Subject: New pencil compass for the school range

Hello all,

We sell stationery to schools and want our own drawing compass that takes an ordinary pencil. It is for pupils from about ten years up. We expect to sell 500,000 a year, and it has to be a cheap product.

Pupils set the radius against a ruler in one pull, then twirl the compass by its handle with one hand. It must draw circles from 10 to 120 mm in radius, and the two ends of the line should meet within 0.5 mm. At any opening the handle should stand midway between the legs, within 5 degrees, without the pupil adjusting it. Opening should take no more than 4 N at either tip. The radius must still hold when the pencil is pressed on the paper with 2 N, even at 120 mm.

We pack a hexagonal pencil with it, 7.8 mm across its corners and 89 mm long. Pupils' own pencils, from 6.5 to 8 mm, must fit too. Tightened by finger, the pencil must not slip under a push of 10 N.

Closed, with the packed pencil in place and level with the point, the compass goes into a pocket 135 mm long, 45 mm wide and 13 mm deep. Without the pencil we want it at 22 g or less.

It will live in school bags and damp hands, and shouldn't show rust within a school year. Children will pull the legs as wide as they go and then pull harder: 10 N at the tips must do no harm, nor must 7 N pushing a tip sideways. No more than 6 mm of sharp point may show, and a pull of 50 N must not draw it out.

How you make it, and who supplies what, is up to you.

Regards,
Purchasing, school range

---

**What the circle asks of the legs**

At a radius of 120 mm each tip stands about 60 mm to the side of the pivot. Legs of 75 mm would open 53° each, and pencil and point would lie too flat on the paper. Legs of 110 mm, with 25.5 mm of handle above the pivot, are 135.5 mm long and miss the pocket. I put the point's tip 95 mm below the pivot. Each leg then opens about 39° at 120 mm, and the closed length is 121 mm.

The point leans 14° towards the pencil, and the pencil's blunt end leans 12.5° outwards. At the largest circle they therefore stand about 25° and 27° from upright instead of 39°.

**Holding a radius that one pull can set**

A threaded spindle between the legs would hold very well. But 30 mm down the legs it must span 38 mm at the largest circle, which is 54 turns of an M4 thread, or 27 with opposite threads at its two ends. The brief asks for one pull, so friction in the hinge has to hold the radius.

The brief sets a band for that friction. Pressing with 2 N on a 60 mm lever needs at least 120 N mm a leg. Opening with 4 N at 95 mm allows at most 380 N mm. I aim at 190 N mm. With greased faces (friction about 0.18) at mean radii of 3.7 and 3.3 mm, that takes 0.18 × 150 N × 7.0 mm = 189 N mm, so the hinge needs a preload of 150 N.

A screw clamping the plastic head would lose that preload as the plastic creeps. So the clamp passes through metal only: disc spring, friction washer, eye, plate, eye and the flange of a brass sleeve. The spring is set to 0.12 mm, about a quarter turn of the M2.5 screw. Wear of 0.02 mm then costs 20 to 25 N, and the screw can be tightened again. The washer's tab and the flange's two flats are keyed in the head, so no turning leg can work the screw loose.

**Keeping the handle in the middle**

A handle fixed to one leg would lean 39° from the middle line at the largest circle. Toothed eyes side by side would centre it, but two eyes of 10.6 mm make the hinge 21 mm wide and need a second screw, spring and sleeve.

I use one pivot and a sliding plate between the eyes. Each eye has a pin 4.4 mm from the pivot, one to the left and one to the right, in a cross notch of the plate. The plate's tongue runs in a guide in the head, so the plate can only move along the handle. One leg shifts it, and it swings the other leg through the same angle. Its stroke is 2 × 4.4 × sin 30° = 4.4 mm for 60° a leg.

The plate is 0.8 mm hardened spring steel. The webs between its slot and notches are 0.96 mm wide, and its shoulders have a 2 mm radius. Its tail ends 9.5 mm below the middle of the slot. Wide open, that is 11.7 mm below the pivot, just inside the head's noses, which end at 12 mm; a tail of 12.2 mm would stand 2.4 mm past them.

**Stiff legs at a low price**

Under 2 N at the tip, a 95 mm leg with a 5.3 × 3.4 mm section bends about 0.16 mm in zinc and about 6 mm in ABS. Bent steel strip would be stiff, but would need separate pins, stops and a pencil holder. Die-cast zinc gives all of these in one piece, and 500,000 a year pays for the dies.

Each shank has a bowed outer rib and a crescent recess in both faces, which leaves a 0.9 mm web and saves mass. Each eye is 2 mm thick, and the shank swells to 4.8 mm behind it. The casting has 2° of draft and a parting in the leg's plane.

**Pencils from 6.5 to 8 mm**

A split collar would have to close by π × 1.5 = 4.7 mm round its rim, too much for cast zinc to flex. Instead the pencil passes through both ends of an arch, and an M4 thumb screw presses on it between them. Three places of contact stop it rocking.

The passages are 8.2 mm wide at their narrowest and widen by 1° a side towards the foot, so that one slide forms both. The crown has about 4 mm of thread. The arch is 11.4 mm thick, the thickest place on the compass.

**Head, point and small pieces**

The head is moulded in ABS. A blade core forms its fork, the channels for washer and flange, and the tongue's guide in one pull. The stepped tip gives the fingers edges to twirl.

The thumb screw is acetal, moulded with its thread. Left free, it could be unscrewed completely and lost, so a stainless clip sits in a groove of its nose and meets the crown after 1.7 turns. By then the nose has drawn back 1.2 mm, and an 8 mm pencil passes it with 0.4 mm to spare. A finger's 70 N against the clip shears the end of the nose at about 20 MPa, which acetal bears. The point is C45 steel wire, knurled, hardened, ground and plated, and pressed into a drilled socket. Plate and washer are stamped from hardened strip and blackened. The sleeve is headed, drilled and tapped; it is made to drawing for its thin, keyed flange. The disc spring (8 × 3.2 × 0.4), the M2.5 × 8 pan-head screw with locking patch, the clip (DIN 6799, size 2.3) and the pencil are bought.

**Assembly in plain view**

1. Press the point into its leg.
2. Stand the sleeve on its flange. Stack on it, greased, the pencil leg, plate, point leg and friction washer, then the disc spring.
3. Slide the head over the stack. Ramps lead the eyes in, and the channel ends line up the holes.
4. Drive the pivot screw a quarter turn past first touch.
5. Slide in the pencil, run in the thumb screw and push the clip onto its nose through the open side of the arch.

**Check against the brief**

- Radius 10 to 120 mm: met. It runs from about 2 mm shut to 136 mm at 45° a leg; the stop is at 60°.
- Set in one pull, twirled with one hand: to be tried by pupils from ten years up.
- Line ends within 0.5 mm: to be tested.
- Handle within 5°: to be tested. I estimate 2.5° of lean from the plays.
- Opening force of 4 N: met by sum when the legs are pulled apart, 189 / 95 = 2 N. Missed when the head is held and one leg drives the other: I estimate 5.5 to 6 N. A slacker hinge would hold the radius less well. With 100 N of preload the pull would fall to 4 N, but the hold to 126 / 60 = 2.1 N, too little to allow for wear. So before release I must ask the buyer whether 6 N will do when one leg is pulled alone; a no would change the hinge.
- Holding 2 N at 120 mm: met by sum, 189 / 60 = 3.2 N; friction is to be tested.
- Pencils of 6.5 to 8 mm: met. The largest has 0.2 mm of room; with the smallest, the screw's neck stays about 0.9 mm clear of the crown.
- Pencil slip at 10 N: to be tested. A finger's 0.05 N m gives about 70 N of clamp, and friction of 0.2 on both sides holds 28 N.
- Pocket: met, at 121 × 39 × 11.4 mm in 135 × 45 × 13 mm.
- Mass of 22 g: missed. I estimate 24.6 g. The swollen hinge and the thick arch, made so for strength, cost it. Before the dies are cut, the legs must lose 2.6 g, or 0.4 cm³ of zinc; where they can spare it has to be worked out.
- 10 N against the stop: not yet shown. When the legs are pulled apart, 850 N mm on 3.7 × 4.3 mm beside the hinge notch gives about 87 MPa, against roughly 220 MPa yield. But the notch's inner corner is drawn sharp, which raises the stress there. It must get a radius, and the peak has to be worked out, before the dies are cut. Each stop face takes 73 N on about 1.4 mm², or 52 MPa. If the head is held and one leg is pulled, the plate takes part of the load; that is to be tested.
- 7 N sideways: to be tested. The eye bears it by sum, as 665 N mm across its bore gives about 150 MPa, but the push also passes through the head's plastic cheeks.
- Point showing: met, 5 mm of the 6 mm allowed.
- 50 N pull on the point: to be tested.
- Rust: to be tested. Legs and point are plated; plate and washer have only blackening and grease, and the disc spring only phosphate. Any of these that rusts must change to stainless spring steel.
- Low price: not costed; pieces, dies and assembly have to be priced before release.

Some weak spots remain. The plate is highly stressed when one leg drives the other; I estimate 90,000 such openings, still to be tested. The point has no shoulder, so it must be pressed in by a collet on its shank. The model doesn't yet have any change for these points: it still has the hinge with 150 N of preload, the sharp notch corners and the legs that are 2.6 g too heavy.

design.py (build123d, millimetres) builds the pieces and their assembly, and ends with product, the parts list, where each made piece names the folder of its shop programs. Its other words: bodies: what moves as one, the first standing still; joins: how the copies of a body hold; joints: a tree, each at 0 in the pose drawn; after: joints that move first; holds_by: the pair that keeps a setting, or hand, or load; flexible: thin and springy; stops: copies that meet at the end of a range; loops: pins that close a linkage; order: each copy with the way it comes from, and how far; show: about six seconds of the product at work; stands: false if it is held, hung or bolted down; comes_out: pulls right out; along: threaded on before the wire is fixed; yearly: how many are made in a year; spec: the ratings, loads, sizes and flows of such a product.

FILE: design.py
"""Pencil compass: two die-cast legs on one pivot in a moulded head, which a sliding plate keeps midway between them."""
from math import acos, cos, degrees, radians, sin, tan

from build123d import *


# Hinge: head and legs have their origin on the pivot, and the grip points to +y.
POSE, WIDEST = 19, 60
PLAY, FIT = 0.2, 0.1  # clearance where pieces pass, and where they guide each other
DRAFT, CORE_DRAFT, GUIDE_DRAFT = 2, 1, 0.5
# The screw clamps metal only: spring, friction washer, eye, plate, eye, and the sleeve's flange.
# Greased (friction 0.18 at radii of 3.7 and 3.3), 150 N give 190 Nmm a leg, or 2 N at a tip.
EYE_T, PLATE_T, PIVOT_HOLE = 2, 0.8, 4
STACK = 2 * EYE_T + PLATE_T
SCREW_HEAD_D, SCREW_RIM_H, SCREW_HEAD_H = 4.5, 1.1, 1.7  # JIS B 1111 pan head
SCREW_D, SCREW_PITCH, SCREW_L, CROSS = 2.5, 0.45, 8, (2.4, 0.5, 1.2)  # M2.5 x 8 with a cross recess; its head and tip pin the cheeks
SPRING_D, SPRING_BORE, SPRING_T, SPRING_FREE = 8, 3.2, 0.4, 0.6  # DIN 2093 disc spring
SPRING_SET = 0.12  # of its 0.2 of travel: 150 N, and still 130 N after 0.02 of wear
SPRING_H = SPRING_FREE - SPRING_SET
WASHER_D, WASHER_T, TAB_W, TAB_L = 8.2, 0.5, 3.7, 10  # the friction washer's tab is keyed in the head, so the legs can't undo the screw
SLEEVE_D, SLEEVE_L, SLEEVE_LEAD = PIVOT_HOLE - FIT, STACK + 0.3, 0.2  # the hinge is stacked on it before the head goes on
FLANGE_D, FLANGE_AF, FLANGE_H = 8, 6, 1.1  # its two flats are keyed in the rear cheek

# Legs: the inner edge lies on x = 0 and runs to -y.
LEG_T, LEG_W, EDGE_R = 3.4, 5.3, 0.4
SWELL_Y, SWELL_R = (-7.5, -16), 20  # between these the shank thins from the thickness of the stack to its own
WEB_T = 0.9  # left between the recess and its twin in the rear face
NOTCH_W, NOTCH_L = 1.6, 10.5
LAP_R = 6  # the step of the half-lapped eye, rounded at its root
GUSSET_AT = 233  # from this angle a tangent carries the eye on into the full shank
STOP_AT, LUG_R, LUG_SPAN = -42, 7, 10  # wide open, a lug on each eye meets a shoulder of the other shank
LUG_AT = 180 - 2 * WIDEST - STOP_AT
PIN_D, PIN_H, PIN_ARM = 1.6, 0.5, 4.4  # the pin that drives the plate
STRAIGHT_L = 25  # where the back begins to bow out
POINT_LEG_L, POINT_BOW, POINT_RECESS = 90, (6.3, -41), (6, -58, 95)  # recess: x and y of its apex, radius
PENCIL_LEG_L, PENCIL_BOW, PENCIL_RECESS = 69.5, (7.8, -43), (6, -48.5, 47)

# Point
FOOT_W, POINT_LEAN = 3.3, 14
POINT_D, POINT_OUT, POINT_CONE = 1.6, 5, 3
PRICK_D, PRICK_ANGLE, POINT_TIP = 0.6, 30, 0.05  # the end of the cone is ground sharp at this half angle
SOCKET_L, KNURL_D, KNURL_Z = 5, 1.68, (-4, -1)  # a straight knurl, drawn at its crests, bites into the reamed socket

# Pencil, bought; its corners are drawn sharp
PENCIL_D, PENCIL_L, PENCIL_CONE, PENCIL_CHAMFER, LEAD_D, LEAD_TIP = 7.8, 89, 15.5, 0.8, 2.2, 0.4
PENCIL_AF = PENCIL_D * cos(radians(30))
PENCIL_TIP, PENCIL_LEAN = (0.5, -100), 12.5

# Arch: x runs along the thumb screw and y along the pencil, from where they cross.
CLAMP_AT, CROWN = 47.5, 11  # from the pencil's tip; from its axis
ARCH = [(CROWN, -5, 5), (CROWN, 2.3, 6), (4, 10.3, 12), (-7, 10.3, 0)]  # x, y, corner radius, on from the leg's toe
WINDOW = [(-4.5, -12, 0.8), (6, -4.8, 3), (6, 2.3, 5), (2, 7.3, 7), (-4.5, 7.3, 0.8)]
ARCH_T, ARCH_MID, ARCH_HALF, ARCH_EDGE_R = 11.4, 3, 9.5, 0.8  # its oval section
PASSAGE_W, PASSAGE_RISE, PASSAGE_Y = 8.2, 2.1, (11, -19)  # takes a standard pencil of 6.5 to 8 mm

# Thumb screw, M4 x 0.7: z from its tip. The 4 mm of thread in the crown bear more than its shank does.
THREAD_D, THREAD_PITCH, THREAD_L = 4, 0.7, 9.8
CREST_R, THREAD_DEPTH = (THREAD_D - FIT) / 2, 0.61 * THREAD_PITCH  # moulded under size, to run in the plated crown
TIP_D, TIP_L, TIP_R = 3, 2.2, 0.3  # a plain nose, which passes through the thread
CLIP_BORE, CLIP_D, CLIP_T, CLIP_MOUTH = 2.3, 6, 0.6, 2.2  # DIN 6799 clip, drawn plain; it grips the nose and keeps the screw in the arch
CLIP_Z, CLIP_SEAT_R, CLIP_SEAT_W = 0.8, (CLIP_BORE + FIT / 2) / 2, 0.64
CLIP_GROOVE = [(TIP_D / 2, CLIP_Z, 0), (CLIP_SEAT_R, CLIP_Z, 0), (CLIP_SEAT_R, CLIP_Z + CLIP_SEAT_W, 0), (TIP_D / 2, CLIP_Z + CLIP_SEAT_W, 0)]
CLIP_TURN = 610  # degrees from the packed pencil until the clip meets the crown
NECK_D, NECK_L, NECK_R = 5.5, 1.7, 0.3
KNOB_D, KNOB_H, KNOB_EDGE_R, KNOB_BARREL = 9.5, 5.5, 1.5, 8
KNOB_CORE_D, KNOB_CORE_L = 3, 6.5

# Head: egg-shaped tiers, each as half width and y of its nose, waist and tip; those of the grip also with their half height
HEAD_T, POCKET_D = 10.6, 5.2  # over the cheeks; the mouth of the screw's pocket
ROOT_Y, ROOT_SLOPE = 8.5, 30  # the root of the fork
FLARE_X, FLARE_Y = 3, 12  # the guide's mouth flares to clear the plate's shoulders: its half width, and where its flanks would meet
MOUTH = 7.1  # the gap between the noses
RAMP_Y = (-2.5, -5)  # ramps lead the eyes in between the rails beside each cheek's channel
CHEEK = (5.3, -12, -4, 16)
GRIP_TIERS = [(4.3, -5, 3, 19.5, 3), (4.4, -5, 3, 22.5, 2.2), (4.5, -5, 3, 25.5, 1.3)]
NOSE_FALL, BROW_FALL, DOME_R, TIER_EDGE_R = 0.8, 1.5, 18, 0.5  # the cheek's dome: its fall to both ends, its radius across

# Centring plate
WING_X, WING_Y, PLATE_R = 4.8, 1.8, 0.4
TONGUE_W, TONGUE_TIP, TONGUE_L = 3.8, 3.6, 15.5  # over 4 mm of it stay in the guide when wide open
SHOULDER_Y, SHOULDER_R, NOTCH_R = (5.5, -7.4), 2, 0.7
TAIL_W, TAIL_L = 2.7, 9.5  # lies in the legs' notches when they are shut, and inside the head's noses when wide open
GUIDE = [(0, MOUTH), (10.5, 6.6), (15, 2.4), (18, 1.4)]  # y, height: guides tongue and tab, and cores out the grip
STROKE = 2 * PIN_ARM * sin(radians(WIDEST / 2))
SLOT_L = STROKE + 2 * PLAY  # between centres: its ends stay clear of the sleeve

UP = (Align.CENTER, Align.CENTER, Align.MIN)
DOWN = (Align.CENTER, Align.CENTER, Align.MAX)
PIN_AT = Vector(-PIN_ARM, 0).rotate(Axis.Z, -WIDEST / 2)
FOOT = Pos(0, -POINT_LEG_L) * Rot(Z=-POINT_LEAN)
SOCKET = FOOT * Pos(FOOT_W / 2, 0) * Rot(X=90)  # z points out of the foot
PENCIL_LINE = Pos(*PENCIL_TIP) * Rot(Z=-PENCIL_LEAN)
CLAMP = PENCIL_LINE * Pos(0, CLAMP_AT)
TOE = (CLAMP.inverse() * Pos(0, -PENCIL_LEG_L)).position
SEAT_SHIFT = 1 / cos(radians(30))  # the pencil beds on two corners, 30 degrees to each side


def slope(height, angle=DRAFT):
    return height * tan(radians(angle))


def way(place):
    return Plane(place).z_dir


def rounded(corners):
    """A face through (x, y, radius) corners."""
    with BuildSketch() as face:
        Polygon(*[c[:2] for c in corners], align=None)
        for x, y, r in corners:
            if r:
                fillet(face.vertices().sort_by_distance((x, y, 0))[0], r)
    return face.sketch


def polar(radius, angle):
    return Vector(radius, 0).rotate(Axis.Z, angle)


def lap():
    """The room beside an eye, for the plate and for the other eye with its lug."""
    reach = LUG_R + 2
    with BuildPart() as room:
        with BuildSketch(Plane.XY.offset(PLATE_T / 2)):
            Circle(reach)
            Polygon(polar(reach + 1, STOP_AT), polar(LAP_R - 1, STOP_AT), (NOTCH_W, -LAP_R + 1), (NOTCH_W, -2 * reach), align=None, mode=Mode.SUBTRACT)
            Circle(LAP_R)
        extrude(amount=-STACK)
        draft(room.faces() - room.faces().filter_by(Axis.Z), Plane.XY, DRAFT)
        step = room.edges().group_by(Axis.Z)[-1].filter_by(GeomType.CIRCLE).sort_by(SortBy.RADIUS)[0]
        fillet(step, EDGE_R)
    return room.part


def shank(length, foot, bow, recess, bowed):
    """What both legs share: the eye with its lug and pin, and a shank with a crescent recess in each face."""
    with BuildPart() as leg:
        with BuildSketch():
            with BuildLine():
                Line((LEG_W, -STRAIGHT_L), (LEG_W, 0))
                back = CenterArc((0, 0), LEG_W, 0, LUG_AT - LUG_SPAN - degrees(acos(LEG_W / LUG_R)))
                eye = CenterArc((0, 0), LEG_W, LUG_AT, GUSSET_AT - LUG_AT)
                Polyline(back @ 1, polar(LUG_R, LUG_AT - LUG_SPAN), polar(LUG_R, LUG_AT), eye @ 0)
                gusset = PolarLine(eye @ 1, NOTCH_W - (eye @ 1).X, GUSSET_AT + 90, length_mode=LengthMode.HORIZONTAL)
                Polyline(gusset @ 1, (NOTCH_W, -NOTCH_L), (0, -NOTCH_L), (0, -length), foot)
                flare = TangentArc((LEG_W, -STRAIGHT_L), bow, tangent=(0, -1))
                if bowed:
                    TangentArc(bow, foot, tangent=flare % 1)
                else:
                    Line(bow, foot)
            make_face()
        extrude(amount=STACK / 2 + PLAY)
        draft(leg.faces() - leg.faces().filter_by(Axis.Z), Plane.XY, DRAFT)
        with BuildSketch(Plane.YZ):
            add(rounded([(length, STACK, 0), (length, STACK / 2, 0), (SWELL_Y[0], STACK / 2, SWELL_R), (SWELL_Y[1], LEG_T / 2, SWELL_R),
                         (-2 * length, LEG_T / 2, 0), (-2 * length, STACK, 0)]))
        extrude(amount=length, both=True, mode=Mode.SUBTRACT)
        top = leg.faces().filter_by(lambda f: f.normal_at().Z > 0.9)
        fillet([e for e in leg.edges() if sum(e in f.edges() for f in top) == 1], EDGE_R)
        x, y, radius = recess
        depth = (LEG_T - WEB_T) / 2
        with Locations((x - radius, y, WEB_T / 2)):
            Cone(radius - depth, radius + depth, 2 * depth, align=UP, rotation=(0, 0, 180), mode=Mode.SUBTRACT)
        mirror(about=Plane.XY)
        add(lap(), mode=Mode.SUBTRACT)
        with Locations((0, 0, PLATE_T / 2)):
            Cone(PIVOT_HOLE / 2, PIVOT_HOLE / 2 + slope(EYE_T), EYE_T, align=UP, mode=Mode.SUBTRACT)
        with Locations(PIN_AT + (0, 0, PLATE_T / 2)):
            Cone(PIN_D / 2 - slope(PIN_H), PIN_D / 2, PIN_H, align=DOWN)
    return leg.part


def point_leg_casting():
    return shank(POINT_LEG_L, (FOOT * Pos(FOOT_W, 0)).position, POINT_BOW, POINT_RECESS, bowed=True)


def make_point_leg():
    with BuildPart() as leg:
        add(point_leg_casting())
        with Locations(SOCKET):
            Cylinder(POINT_D / 2, 2 * SOCKET_L, mode=Mode.SUBTRACT)
        with Locations(SOCKET * Pos(0, 0, -SOCKET_L)):
            Cone(0, POINT_D / 2, 0.3 * POINT_D, align=DOWN, mode=Mode.SUBTRACT)
    return leg.part


def passage(end=PASSAGE_Y[1]):
    """The pencil's way through the arch: it widens to the foot, while its bed stays parallel to the pencil."""
    with BuildPart() as core:
        for y in (PASSAGE_Y[0], end):
            width = PASSAGE_W + 2 * slope(PASSAGE_Y[0] - y, CORE_DRAFT)
            x = SEAT_SHIFT * (width - PENCIL_D) / 2
            with BuildSketch(Plane.XZ.offset(-y)):
                SlotCenterPoint((x + PASSAGE_RISE / 2, 0), (x, 0), width)
        loft()
    return core.part.moved(CLAMP)


def pencil_leg_casting():
    with BuildPart() as arch:
        extrude(rounded([(TOE.X, TOE.Y, 0), *ARCH]), amount=ARCH_T)
        draft(arch.faces() - arch.faces().filter_by(Axis.Z), Plane.XY, DRAFT)
        with BuildSketch(Plane.XZ):
            with Locations((ARCH_MID, 0)):
                Ellipse(ARCH_HALF, ARCH_T / 2)
        extrude(amount=2 * CROWN, both=True, mode=Mode.INTERSECT)
        back = arch.faces().filter_by(GeomType.EXTRUSION)
        fillet([e for e in back.edges() if e.center().Z > 1], ARCH_EDGE_R)
        mirror(about=Plane.XY)
    with BuildPart() as window:
        extrude(rounded(WINDOW), amount=ARCH_T)
        draft(window.faces() - window.faces().filter_by(Axis.Z), Plane.XY, -DRAFT)
        mirror(about=Plane.XY)
    with BuildPart() as leg:
        foot = CLAMP * Pos(TOE + (Vector(ARCH[0][:2]) - TOE) / 4)
        add(shank(PENCIL_LEG_L, foot.position, PENCIL_BOW, PENCIL_RECESS, bowed=False))
        add(arch.part.moved(CLAMP))
        add([window.part.moved(CLAMP), passage()], mode=Mode.SUBTRACT)
    return leg.part


def make_pencil_leg():
    with BuildPart() as leg:
        add(pencil_leg_casting())
        with Locations(CLAMP * Rot(Y=90)):
            Cylinder(THREAD_D / 2, CROWN + 1, align=UP, mode=Mode.SUBTRACT)
    return leg.part


def tier(half_width, nose, waist, tip, height):
    with BuildPart() as egg:
        for z in (0, height):
            with BuildSketch(Plane.XY.offset(z)):
                with BuildLine():
                    EllipticalCenterArc((0, waist), half_width - slope(z), tip - waist - slope(z), start_angle=0, arc_size=180)
                    EllipticalCenterArc((0, waist), half_width - slope(z), waist - nose - slope(z), start_angle=180, arc_size=180)
                make_face()
        loft()
        fillet(egg.edges().group_by(Axis.Z)[-1], TIER_EDGE_R)
    return egg.part


def fork_core(reach=20):
    """The fork with its wide mouth, a channel in each cheek for the hinge to slide in, and the guide behind its root."""
    side = CHEEK[0] + 2
    side_y, mouth_y = ROOT_Y - slope(side, ROOT_SLOPE), ROOT_Y - slope(FLARE_X, ROOT_SLOPE)
    with BuildPart() as core:
        with BuildSketch():
            Polygon((0, FLARE_Y), (-FLARE_X, mouth_y), (-side, side_y), (-side, RAMP_Y[0]),
                    (side, RAMP_Y[0]), (side, side_y), (FLARE_X, mouth_y), align=None)
        extrude(amount=(STACK + FIT) / 2, both=True)
        fillet([e for e in core.edges().filter_by(Plane.XY) if e.center().Y > side_y], EDGE_R)
        for y, gap in ((RAMP_Y[0], STACK + FIT), (RAMP_Y[1], MOUTH), (-reach, MOUTH + slope(reach + RAMP_Y[1], CORE_DRAFT))):
            with BuildSketch(Plane.XZ.offset(-y)):
                Rectangle(2 * side, gap)
        loft(ruled=True)
        with BuildSketch():
            SlotCenterPoint((0, RAMP_Y[1]), (0, PLAY), WASHER_D + FIT)
        extrude(amount=MOUTH / 2)
        with BuildSketch():
            SlotCenterPoint((0, RAMP_Y[1]), (0, 0), FLANGE_D + PLAY)
            Rectangle(FLANGE_AF + FIT, 2 * reach, mode=Mode.INTERSECT)
        extrude(amount=-MOUTH / 2)
        for y, height in GUIDE:
            with BuildSketch(Plane.XZ.offset(-y)):
                RectangleRounded(TONGUE_TIP + FIT + 2 * slope(GUIDE[-1][0] - y, GUIDE_DRAFT), height, EDGE_R)
        loft(ruled=True)
    return core.part


def make_head():
    nose, tip = CHEEK[1] - 1, CHEEK[3] + 1
    with BuildPart() as head:
        add(tier(*CHEEK, HEAD_T))
        below = Plane.XY.offset(HEAD_T / 2 - DOME_R)
        with BuildSketch(below):
            with BuildLine():
                dome = ThreePointArc((DOME_R - NOSE_FALL, nose), (DOME_R, (nose + tip) / 2), (DOME_R - BROW_FALL, tip))
                Polyline(dome @ 0, (0, nose), (0, tip), dome @ 1)
            make_face()
        revolve(axis=Axis(below.origin, (0, -1, 0)), revolution_arc=180, mode=Mode.INTERSECT)
        fillet(head.faces().sort_by(Axis.Z)[-1].edges(), TIER_EDGE_R)
        add([tier(*sizes) for sizes in GRIP_TIERS])
        mirror(about=Plane.XY)
        add(fork_core(), mode=Mode.SUBTRACT)
        Cylinder((SCREW_HEAD_D + FIT) / 2, HEAD_T, align=UP, mode=Mode.SUBTRACT)
        Cylinder((SCREW_D + FIT) / 2, HEAD_T, align=DOWN, mode=Mode.SUBTRACT)
        with Locations((0, 0, HEAD_T / 2 + FIT)):
            Cone(SCREW_HEAD_D / 2, POCKET_D / 2, SCREW_HEAD_H / 2, align=DOWN, mode=Mode.SUBTRACT)
    return head.part


def plate_outline():
    notch_x, notch_y = -PIN_AT.X - (PIN_D + FIT) / 2, (PIN_D + FIT) / 2
    right = [(TAIL_W / 2, -TAIL_L, 3 * PLATE_R), (TAIL_W / 2, SHOULDER_Y[1], PLATE_R), (WING_X, -WING_Y, PLATE_R),
             (WING_X, -notch_y, PLATE_R), (notch_x, -notch_y, NOTCH_R), (notch_x, notch_y, NOTCH_R), (WING_X, notch_y, PLATE_R),
             (WING_X, WING_Y, PLATE_R), (TONGUE_W / 2, SHOULDER_Y[0], SHOULDER_R), (TONGUE_TIP / 2, TONGUE_L, 2 * PLATE_R)]
    return right + [(-x, y, r) for x, y, r in reversed(right)]


def make_centring_plate():
    """A pin of each leg lies in a notch: one leg slides the plate along the grip, and the plate swings the other leg as far."""
    with BuildPart() as plate:
        with BuildSketch():
            add(rounded(plate_outline()))
            SlotCenterToCenter(SLOT_L, PIVOT_HOLE, rotation=90, mode=Mode.SUBTRACT)
        extrude(amount=PLATE_T / 2, both=True)
    return plate.part


def point_profile():
    r, crest = POINT_D / 2, KNURL_D / 2
    prick = (PRICK_D - POINT_TIP) / 2 / slope(1, PRICK_ANGLE)
    return [(0, -SOCKET_L), (r - PLAY, -SOCKET_L), (crest, KNURL_Z[0]), (crest, KNURL_Z[1]), (r, KNURL_Z[1] + PLAY),
            (r, POINT_OUT - POINT_CONE), (PRICK_D / 2, POINT_OUT - prick), (POINT_TIP / 2, POINT_OUT), (0, POINT_OUT)]


def make_point():
    with BuildPart() as point:
        with BuildSketch(Plane.XZ):
            Polygon(*point_profile(), align=None)
        revolve(axis=Axis.Z)
    return point.part


def thread_groove():
    """One turn of the groove of an ISO metric thread."""
    r, root = CREST_R + FIT / 4, CREST_R - THREAD_DEPTH
    floor = THREAD_PITCH / 12
    mouth = floor + slope(r - root, 30)
    with BuildPart() as groove:
        with BuildLine():
            Helix(THREAD_PITCH, THREAD_PITCH, r)
        with BuildSketch(Plane.XZ):
            Polygon((root, -floor), (r, -mouth), (r, mouth), (root, floor), align=None)
        sweep(is_frenet=True)
    return groove.part


def make_thumb_screw():
    """A cored knob, a neck and a shank, moulded with its thread."""
    under = THREAD_L + NECK_L
    top, r = under + KNOB_H, KNOB_D / 2
    side = r - slope(KNOB_H / 2, KNOB_BARREL)
    with BuildPart() as screw:
        with BuildSketch(Plane.XZ):
            add(rounded([(0, 0, 0), (TIP_D / 2, 0, TIP_R), *CLIP_GROOVE, (TIP_D / 2, TIP_L, 0), (CREST_R, TIP_L + THREAD_DEPTH, 0), (CREST_R, THREAD_L, 0),
                         (NECK_D / 2 - NECK_R, THREAD_L, NECK_R), (NECK_D / 2, under, NECK_R),
                         (side, under, KNOB_EDGE_R), (r, under + KNOB_H / 2, 0), (side, top, KNOB_EDGE_R),
                         (KNOB_CORE_D / 2, top, EDGE_R), (KNOB_CORE_D / 2 - slope(KNOB_CORE_L), top - KNOB_CORE_L, 2 * EDGE_R), (0, top - KNOB_CORE_L, 0)]))
        revolve(axis=Axis.Z)
        groove = thread_groove().rotate(Axis.Z, 45)
        for turn in range(int(TIP_L / THREAD_PITCH) - 1, round(THREAD_L / THREAD_PITCH) - 1):
            add(groove.moved(Pos(Z=(turn + 0.5) * THREAD_PITCH)), mode=Mode.SUBTRACT)
    return screw.part


def make_retaining_clip():
    with BuildPart() as clip:
        with BuildSketch():
            Circle(CLIP_D / 2)
            Circle(CLIP_BORE / 2, mode=Mode.SUBTRACT)
            with Locations((-CLIP_D / 2, 0)):
                Rectangle(CLIP_D, CLIP_MOUTH, mode=Mode.SUBTRACT)
        extrude(amount=CLIP_T)
    return clip.part


def sharpened():
    r = (PENCIL_D + PLAY) / 2
    with BuildPart() as stick:
        with BuildSketch(Plane.XZ):
            Polygon((0, 0), (LEAD_TIP / 2, 0), (r, PENCIL_CONE), (r, PENCIL_L - PENCIL_CHAMFER), (r - PENCIL_CHAMFER, PENCIL_L), (0, PENCIL_L), align=None)
        revolve(axis=Axis.Z)
    return stick.part


def make_pencil():
    with BuildPart() as wood:
        with BuildSketch():
            RegularPolygon(PENCIL_D / 2, 6, rotation=30)
            Circle(LEAD_D / 2, mode=Mode.SUBTRACT)
        extrude(amount=PENCIL_L)
        add(sharpened(), mode=Mode.INTERSECT)
    return wood.part


def make_pencil_lead():
    with BuildPart() as lead:
        Cylinder(LEAD_D / 2, PENCIL_L, align=UP)
        add(sharpened(), mode=Mode.INTERSECT)
    return lead.part


def make_pivot_screw():
    rim = (SCREW_HEAD_D / 2, SCREW_RIM_H)
    with BuildPart() as screw:
        with BuildSketch(Plane.XZ):
            with BuildLine():
                Polyline((0, SCREW_HEAD_H), (0, -SCREW_L), (SCREW_D / 2, -SCREW_L), (SCREW_D / 2, 0), (SCREW_HEAD_D / 2, 0), rim)
                TangentArc((0, SCREW_HEAD_H), rim, tangent=(1, 0))
            make_face()
        revolve(axis=Axis.Z)
        length, width, depth = CROSS
        with BuildSketch(Plane.XY.offset(SCREW_HEAD_H)):
            Rectangle(length, width)
            Rectangle(width, length)
        extrude(amount=-depth, mode=Mode.SUBTRACT)
    return screw.part

def make_spring_washer():
    with BuildPart() as disc:
        with BuildSketch(Plane.XZ):
            Polygon((SPRING_D / 2, 0), (SPRING_D / 2, SPRING_T), (SPRING_BORE / 2, SPRING_H), (SPRING_BORE / 2, SPRING_H - SPRING_T), align=None)
        revolve(axis=Axis.Z)
    return disc.part


def washer_outline():
    r, half = WASHER_D / 2, TAB_W / 2
    right = [(r, -r, SPRING_D / 2), (r, r / 2, SPRING_D / 2), (half, r - PLAY, PLATE_R), (half, TAB_L, PLATE_R)]
    return right + [(-x, y, r) for x, y, r in reversed(right)]


def make_friction_washer():
    with BuildPart() as washer:
        extrude(rounded(washer_outline()), amount=WASHER_T)
        Hole(PIVOT_HOLE / 2)
    return washer.part


def make_pivot_sleeve():
    with BuildPart() as sleeve:
        with BuildSketch():
            Circle(FLANGE_D / 2)
            Rectangle(FLANGE_AF, 2 * FLANGE_D, mode=Mode.INTERSECT)
        extrude(amount=-FLANGE_H)
        Cylinder(SLEEVE_D / 2, SLEEVE_L, align=UP)
        chamfer(sleeve.edges().sort_by(Axis.Z)[-1], SLEEVE_LEAD)
        Hole(SCREW_D / 2)
    return sleeve.part


PIVOT = Pos(0, 0, ARCH_T / 2)
RIGHT = PIVOT * Rot(Z=POSE)
LEFT = PIVOT * Rot(Y=180) * Rot(Z=POSE)
PIN_NOW = PIN_AT.rotate(Axis.Z, POSE)
PENCIL_PLACE = LEFT * PENCIL_LINE * Rot(X=-90)
SCREW_PLACE = LEFT * CLAMP * Pos(PENCIL_AF / 2, 0) * Rot(Y=90)

if __name__ == "__main__":
    assembly = Compound(children=[
        PIVOT * make_head(),  # Head-1
        RIGHT * make_point_leg(),  # Point leg-1
        LEFT * make_pencil_leg(),  # Pencil leg-1
        PIVOT * Pos(0, PIN_NOW.Y) * make_centring_plate(),  # Centring plate-1
        PIVOT * Pos(0, 0, -STACK / 2) * make_pivot_sleeve(),  # Pivot sleeve-1
        PIVOT * Pos(0, 0, STACK / 2) * make_friction_washer(),  # Friction washer-1
        PIVOT * Pos(0, 0, STACK / 2 + WASHER_T) * make_spring_washer(),  # Spring washer-1
        PIVOT * Pos(0, 0, STACK / 2 + WASHER_T + SPRING_H) * make_pivot_screw(),  # Pivot screw-1
        RIGHT * SOCKET * make_point(),  # Point-1
        SCREW_PLACE * make_thumb_screw(),  # Thumb screw-1
        SCREW_PLACE * Pos(Z=CLIP_Z) * make_retaining_clip(),  # Retaining clip-1
        PENCIL_PLACE * make_pencil(),  # Pencil-1
        PENCIL_PLACE * make_pencil_lead(),  # Pencil lead-1
    ])


GREEN = "#8ee010 plastic"
CLAMP_THREAD = {"d": THREAD_D, "pitch": THREAD_PITCH}
PIVOT_THREAD = {"d": SCREW_D, "pitch": SCREW_PITCH}
product = {
    "name": "Pencil compass",
    "yearly": 500000,
    "pieces": {
        "Head": {"folder": "head", "material": "ABS", "finish": GREEN},
        "Point leg": {"folder": "point_leg", "material": "zinc", "finish": "satin chrome"},  # both legs: Zamak 3
        "Pencil leg": {"folder": "pencil_leg", "material": "zinc", "finish": "satin chrome",
                       "threads": [{**CLAMP_THREAD, "male": False, "from": (CLAMP * Pos(CROWN, 0)).position, "to": (CLAMP * Pos(WINDOW[2][0], 0)).position}]},
        "Centring plate": {"folder": "centring_plate", "material": "spring steel", "finish": "blackened steel"},
        "Point": {"folder": "point", "material": "steel C45", "finish": "nickel"},
        "Thumb screw": {"folder": "thumb_screw", "material": "acetal (POM)", "finish": GREEN,
                        "threads": [{**CLAMP_THREAD, "male": True, "from": [0, 0, TIP_L], "to": [0, 0, THREAD_L]}]},
        "Pivot sleeve": {"folder": "pivot_sleeve", "material": "brass C260", "finish": "brass",
                         "threads": [{**PIVOT_THREAD, "male": False, "from": [0, 0, SLEEVE_L], "to": [0, 0, -FLANGE_H]}]},
        "Friction washer": {"folder": "friction_washer", "material": "spring steel", "finish": "blackened steel"},
        "Spring washer": {"bought": "disc spring DIN 2093, 8 x 3.2 x 0.4, 186 N", "material": "spring steel 51CrV4", "finish": "phosphated, dark grey", "grams": 0.13, "flexible": True},
        "Pivot screw": {"bought": "JIS B 1111 pan head screw M2.5x8 with locking patch", "material": "steel", "finish": "nickel", "grams": 0.4,
                        "threads": [{**PIVOT_THREAD, "male": True, "from": [0, 0, 0], "to": [0, 0, -SCREW_L]}]},
        "Retaining clip": {"bought": "retaining washer DIN 6799, size 2.3, stainless", "material": "stainless steel", "finish": "stainless steel", "grams": 0.1},
        "Pencil": {"bought": "hexagonal HB pencil 7.8 x 89", "material": "cedar", "finish": "#363a48 paint", "grams": 1.4},  # the sharpened cone is bare wood
        "Pencil lead": {"bought": "hexagonal HB pencil 7.8 x 89", "material": "graphite", "finish": "black graphite", "grams": 0.7},
    },
    "bodies": {
        "head": ["Head-1", "Pivot sleeve-1", "Friction washer-1", "Spring washer-1", "Pivot screw-1"],
        "point leg": ["Point leg-1", "Point-1"],
        "pencil leg": ["Pencil leg-1"],
        "plate": ["Centring plate-1"],
        "thumb screw": ["Thumb screw-1", "Retaining clip-1"],
        "pencil": ["Pencil-1", "Pencil lead-1"],
    },
    "joins": [["Point-1", "Point leg-1", "press"], ["Retaining clip-1", "Thumb screw-1", "press"]],
    "joints": [
        {"name": "spread", "type": "hinge", "on": "head", "moves": "point leg", "at": PIVOT.position, "axis": [0, 0, 1],
         "range": [-POSE, WIDEST - POSE], "holds_by": ["Friction washer-1", "Point leg-1"]},  # each eye also rubs on the plate
        {"name": "pencil leg swing", "type": "hinge", "on": "head", "moves": "pencil leg", "at": PIVOT.position, "axis": [0, 0, -1],
         "range": [-POSE, WIDEST - POSE], "holds_by": ["Pivot sleeve-1", "Pencil leg-1"]},
        {"name": "centring", "type": "slide", "on": "head", "moves": "plate", "at": PIVOT.position, "axis": [0, 1, 0],
         "range": [-STROKE / 2 - PIN_NOW.Y, STROKE / 2 - PIN_NOW.Y]},
        {"name": "clamp", "type": "screw", "on": "pencil leg", "moves": "thumb screw", "at": SCREW_PLACE.position, "axis": way(SCREW_PLACE),
         "pitch": THREAD_PITCH, "range": [0, CLIP_TURN]},  # on a thinner pencil it runs in about a turn further
        {"name": "pencil feed", "type": "slide", "on": "pencil leg", "moves": "pencil", "at": (LEFT * CLAMP).position, "axis": way(PENCIL_PLACE),
         "range": [-60, 60], "after": {"clamp": 360}, "comes_out": True, "holds_by": ["Thumb screw-1", "Pencil-1"]},
    ],
    "loops": [
        {"between": ["plate", leg], "type": "slot", "at": [side * PIN_NOW.X, PIN_NOW.Y, ARCH_T / 2], "axis": [0, 0, 1], "along": [1, 0, 0]}
        for leg, side in (("point leg", 1), ("pencil leg", -1))
    ],
    "stops": [
        {"joint": "spread", "at": -POSE, "between": ["Point leg-1", "Pencil leg-1"]},
        {"joint": "spread", "at": WIDEST - POSE, "between": ["Point leg-1", "Pencil leg-1"]},
        {"joint": "clamp", "at": 0, "between": ["Thumb screw-1", "Pencil-1"]},
        {"joint": "clamp", "at": CLIP_TURN, "between": ["Retaining clip-1", "Pencil leg-1"]},
    ],
    "order": [
        {"put": ["Pivot sleeve-1"]},
        {"put": ["Pencil leg-1"], "from": [0, 0, 1], "travel": 10},  # both faces of each eye are greased
        {"put": ["Centring plate-1"], "from": [0, 0, 1], "travel": 10},
        {"group": "pointed leg", "steps": [{"put": ["Point leg-1"]}, {"put": ["Point-1"], "from": way(RIGHT * SOCKET), "travel": 10}]},
        {"put": ["@pointed leg"], "from": [0, 0, 1], "travel": 10},
        {"put": ["Friction washer-1"], "from": [0, 0, 1], "travel": 5},
        {"put": ["Spring washer-1"], "from": [0, 0, 1], "travel": 5},
        {"put": ["Head-1"], "from": [0, 1, 0], "travel": 35},
        {"put": ["Pivot screw-1"], "from": [0, 0, 1], "travel": 15},  # a quarter turn past first touch: 2 N at the tips move the legs
        {"put": ["Pencil-1", "Pencil lead-1"], "from": way(PENCIL_PLACE), "travel": 65},
        {"put": ["Thumb screw-1"], "from": way(SCREW_PLACE), "travel": 15},
        {"put": ["Retaining clip-1"], "from": [0, 0, 1], "travel": 15},  # through the open side of the arch
    ],
    "show": [
        {"move": {"spread": -POSE}, "seconds": 1},
        {"move": {"clamp": 360}, "seconds": 0.7},
        {"move": {"pencil feed": 5}, "seconds": 0.6},
        {"move": {"clamp": 0}, "seconds": 0.7},
        {"move": {"spread": WIDEST - POSE}, "seconds": 1.8},
        {"move": {"spread": 0}, "seconds": 1.2},
    ],
    "stands": False,  # it is held in the hand
    "spec": {"loads": [
        {"on": "Pencil-1", "newtons": 10, "way": way(PENCIL_PLACE), "at": PENCIL_PLACE.position},  # against the clamp
        {"on": "Point-1", "newtons": 10, "way": -way(RIGHT * SOCKET), "at": (RIGHT * SOCKET).position},  # into its socket
        {"joint": "clamp", "newton_metres": 0.1},
        {"joint": "spread", "newtons": 10},  # at the tip, against the stop
        {"on": "Point-1", "newtons": 7, "way": [0, 0, 1], "at": (RIGHT * SOCKET).position},  # a fingertip's push across the legs' plane
    ]},
}
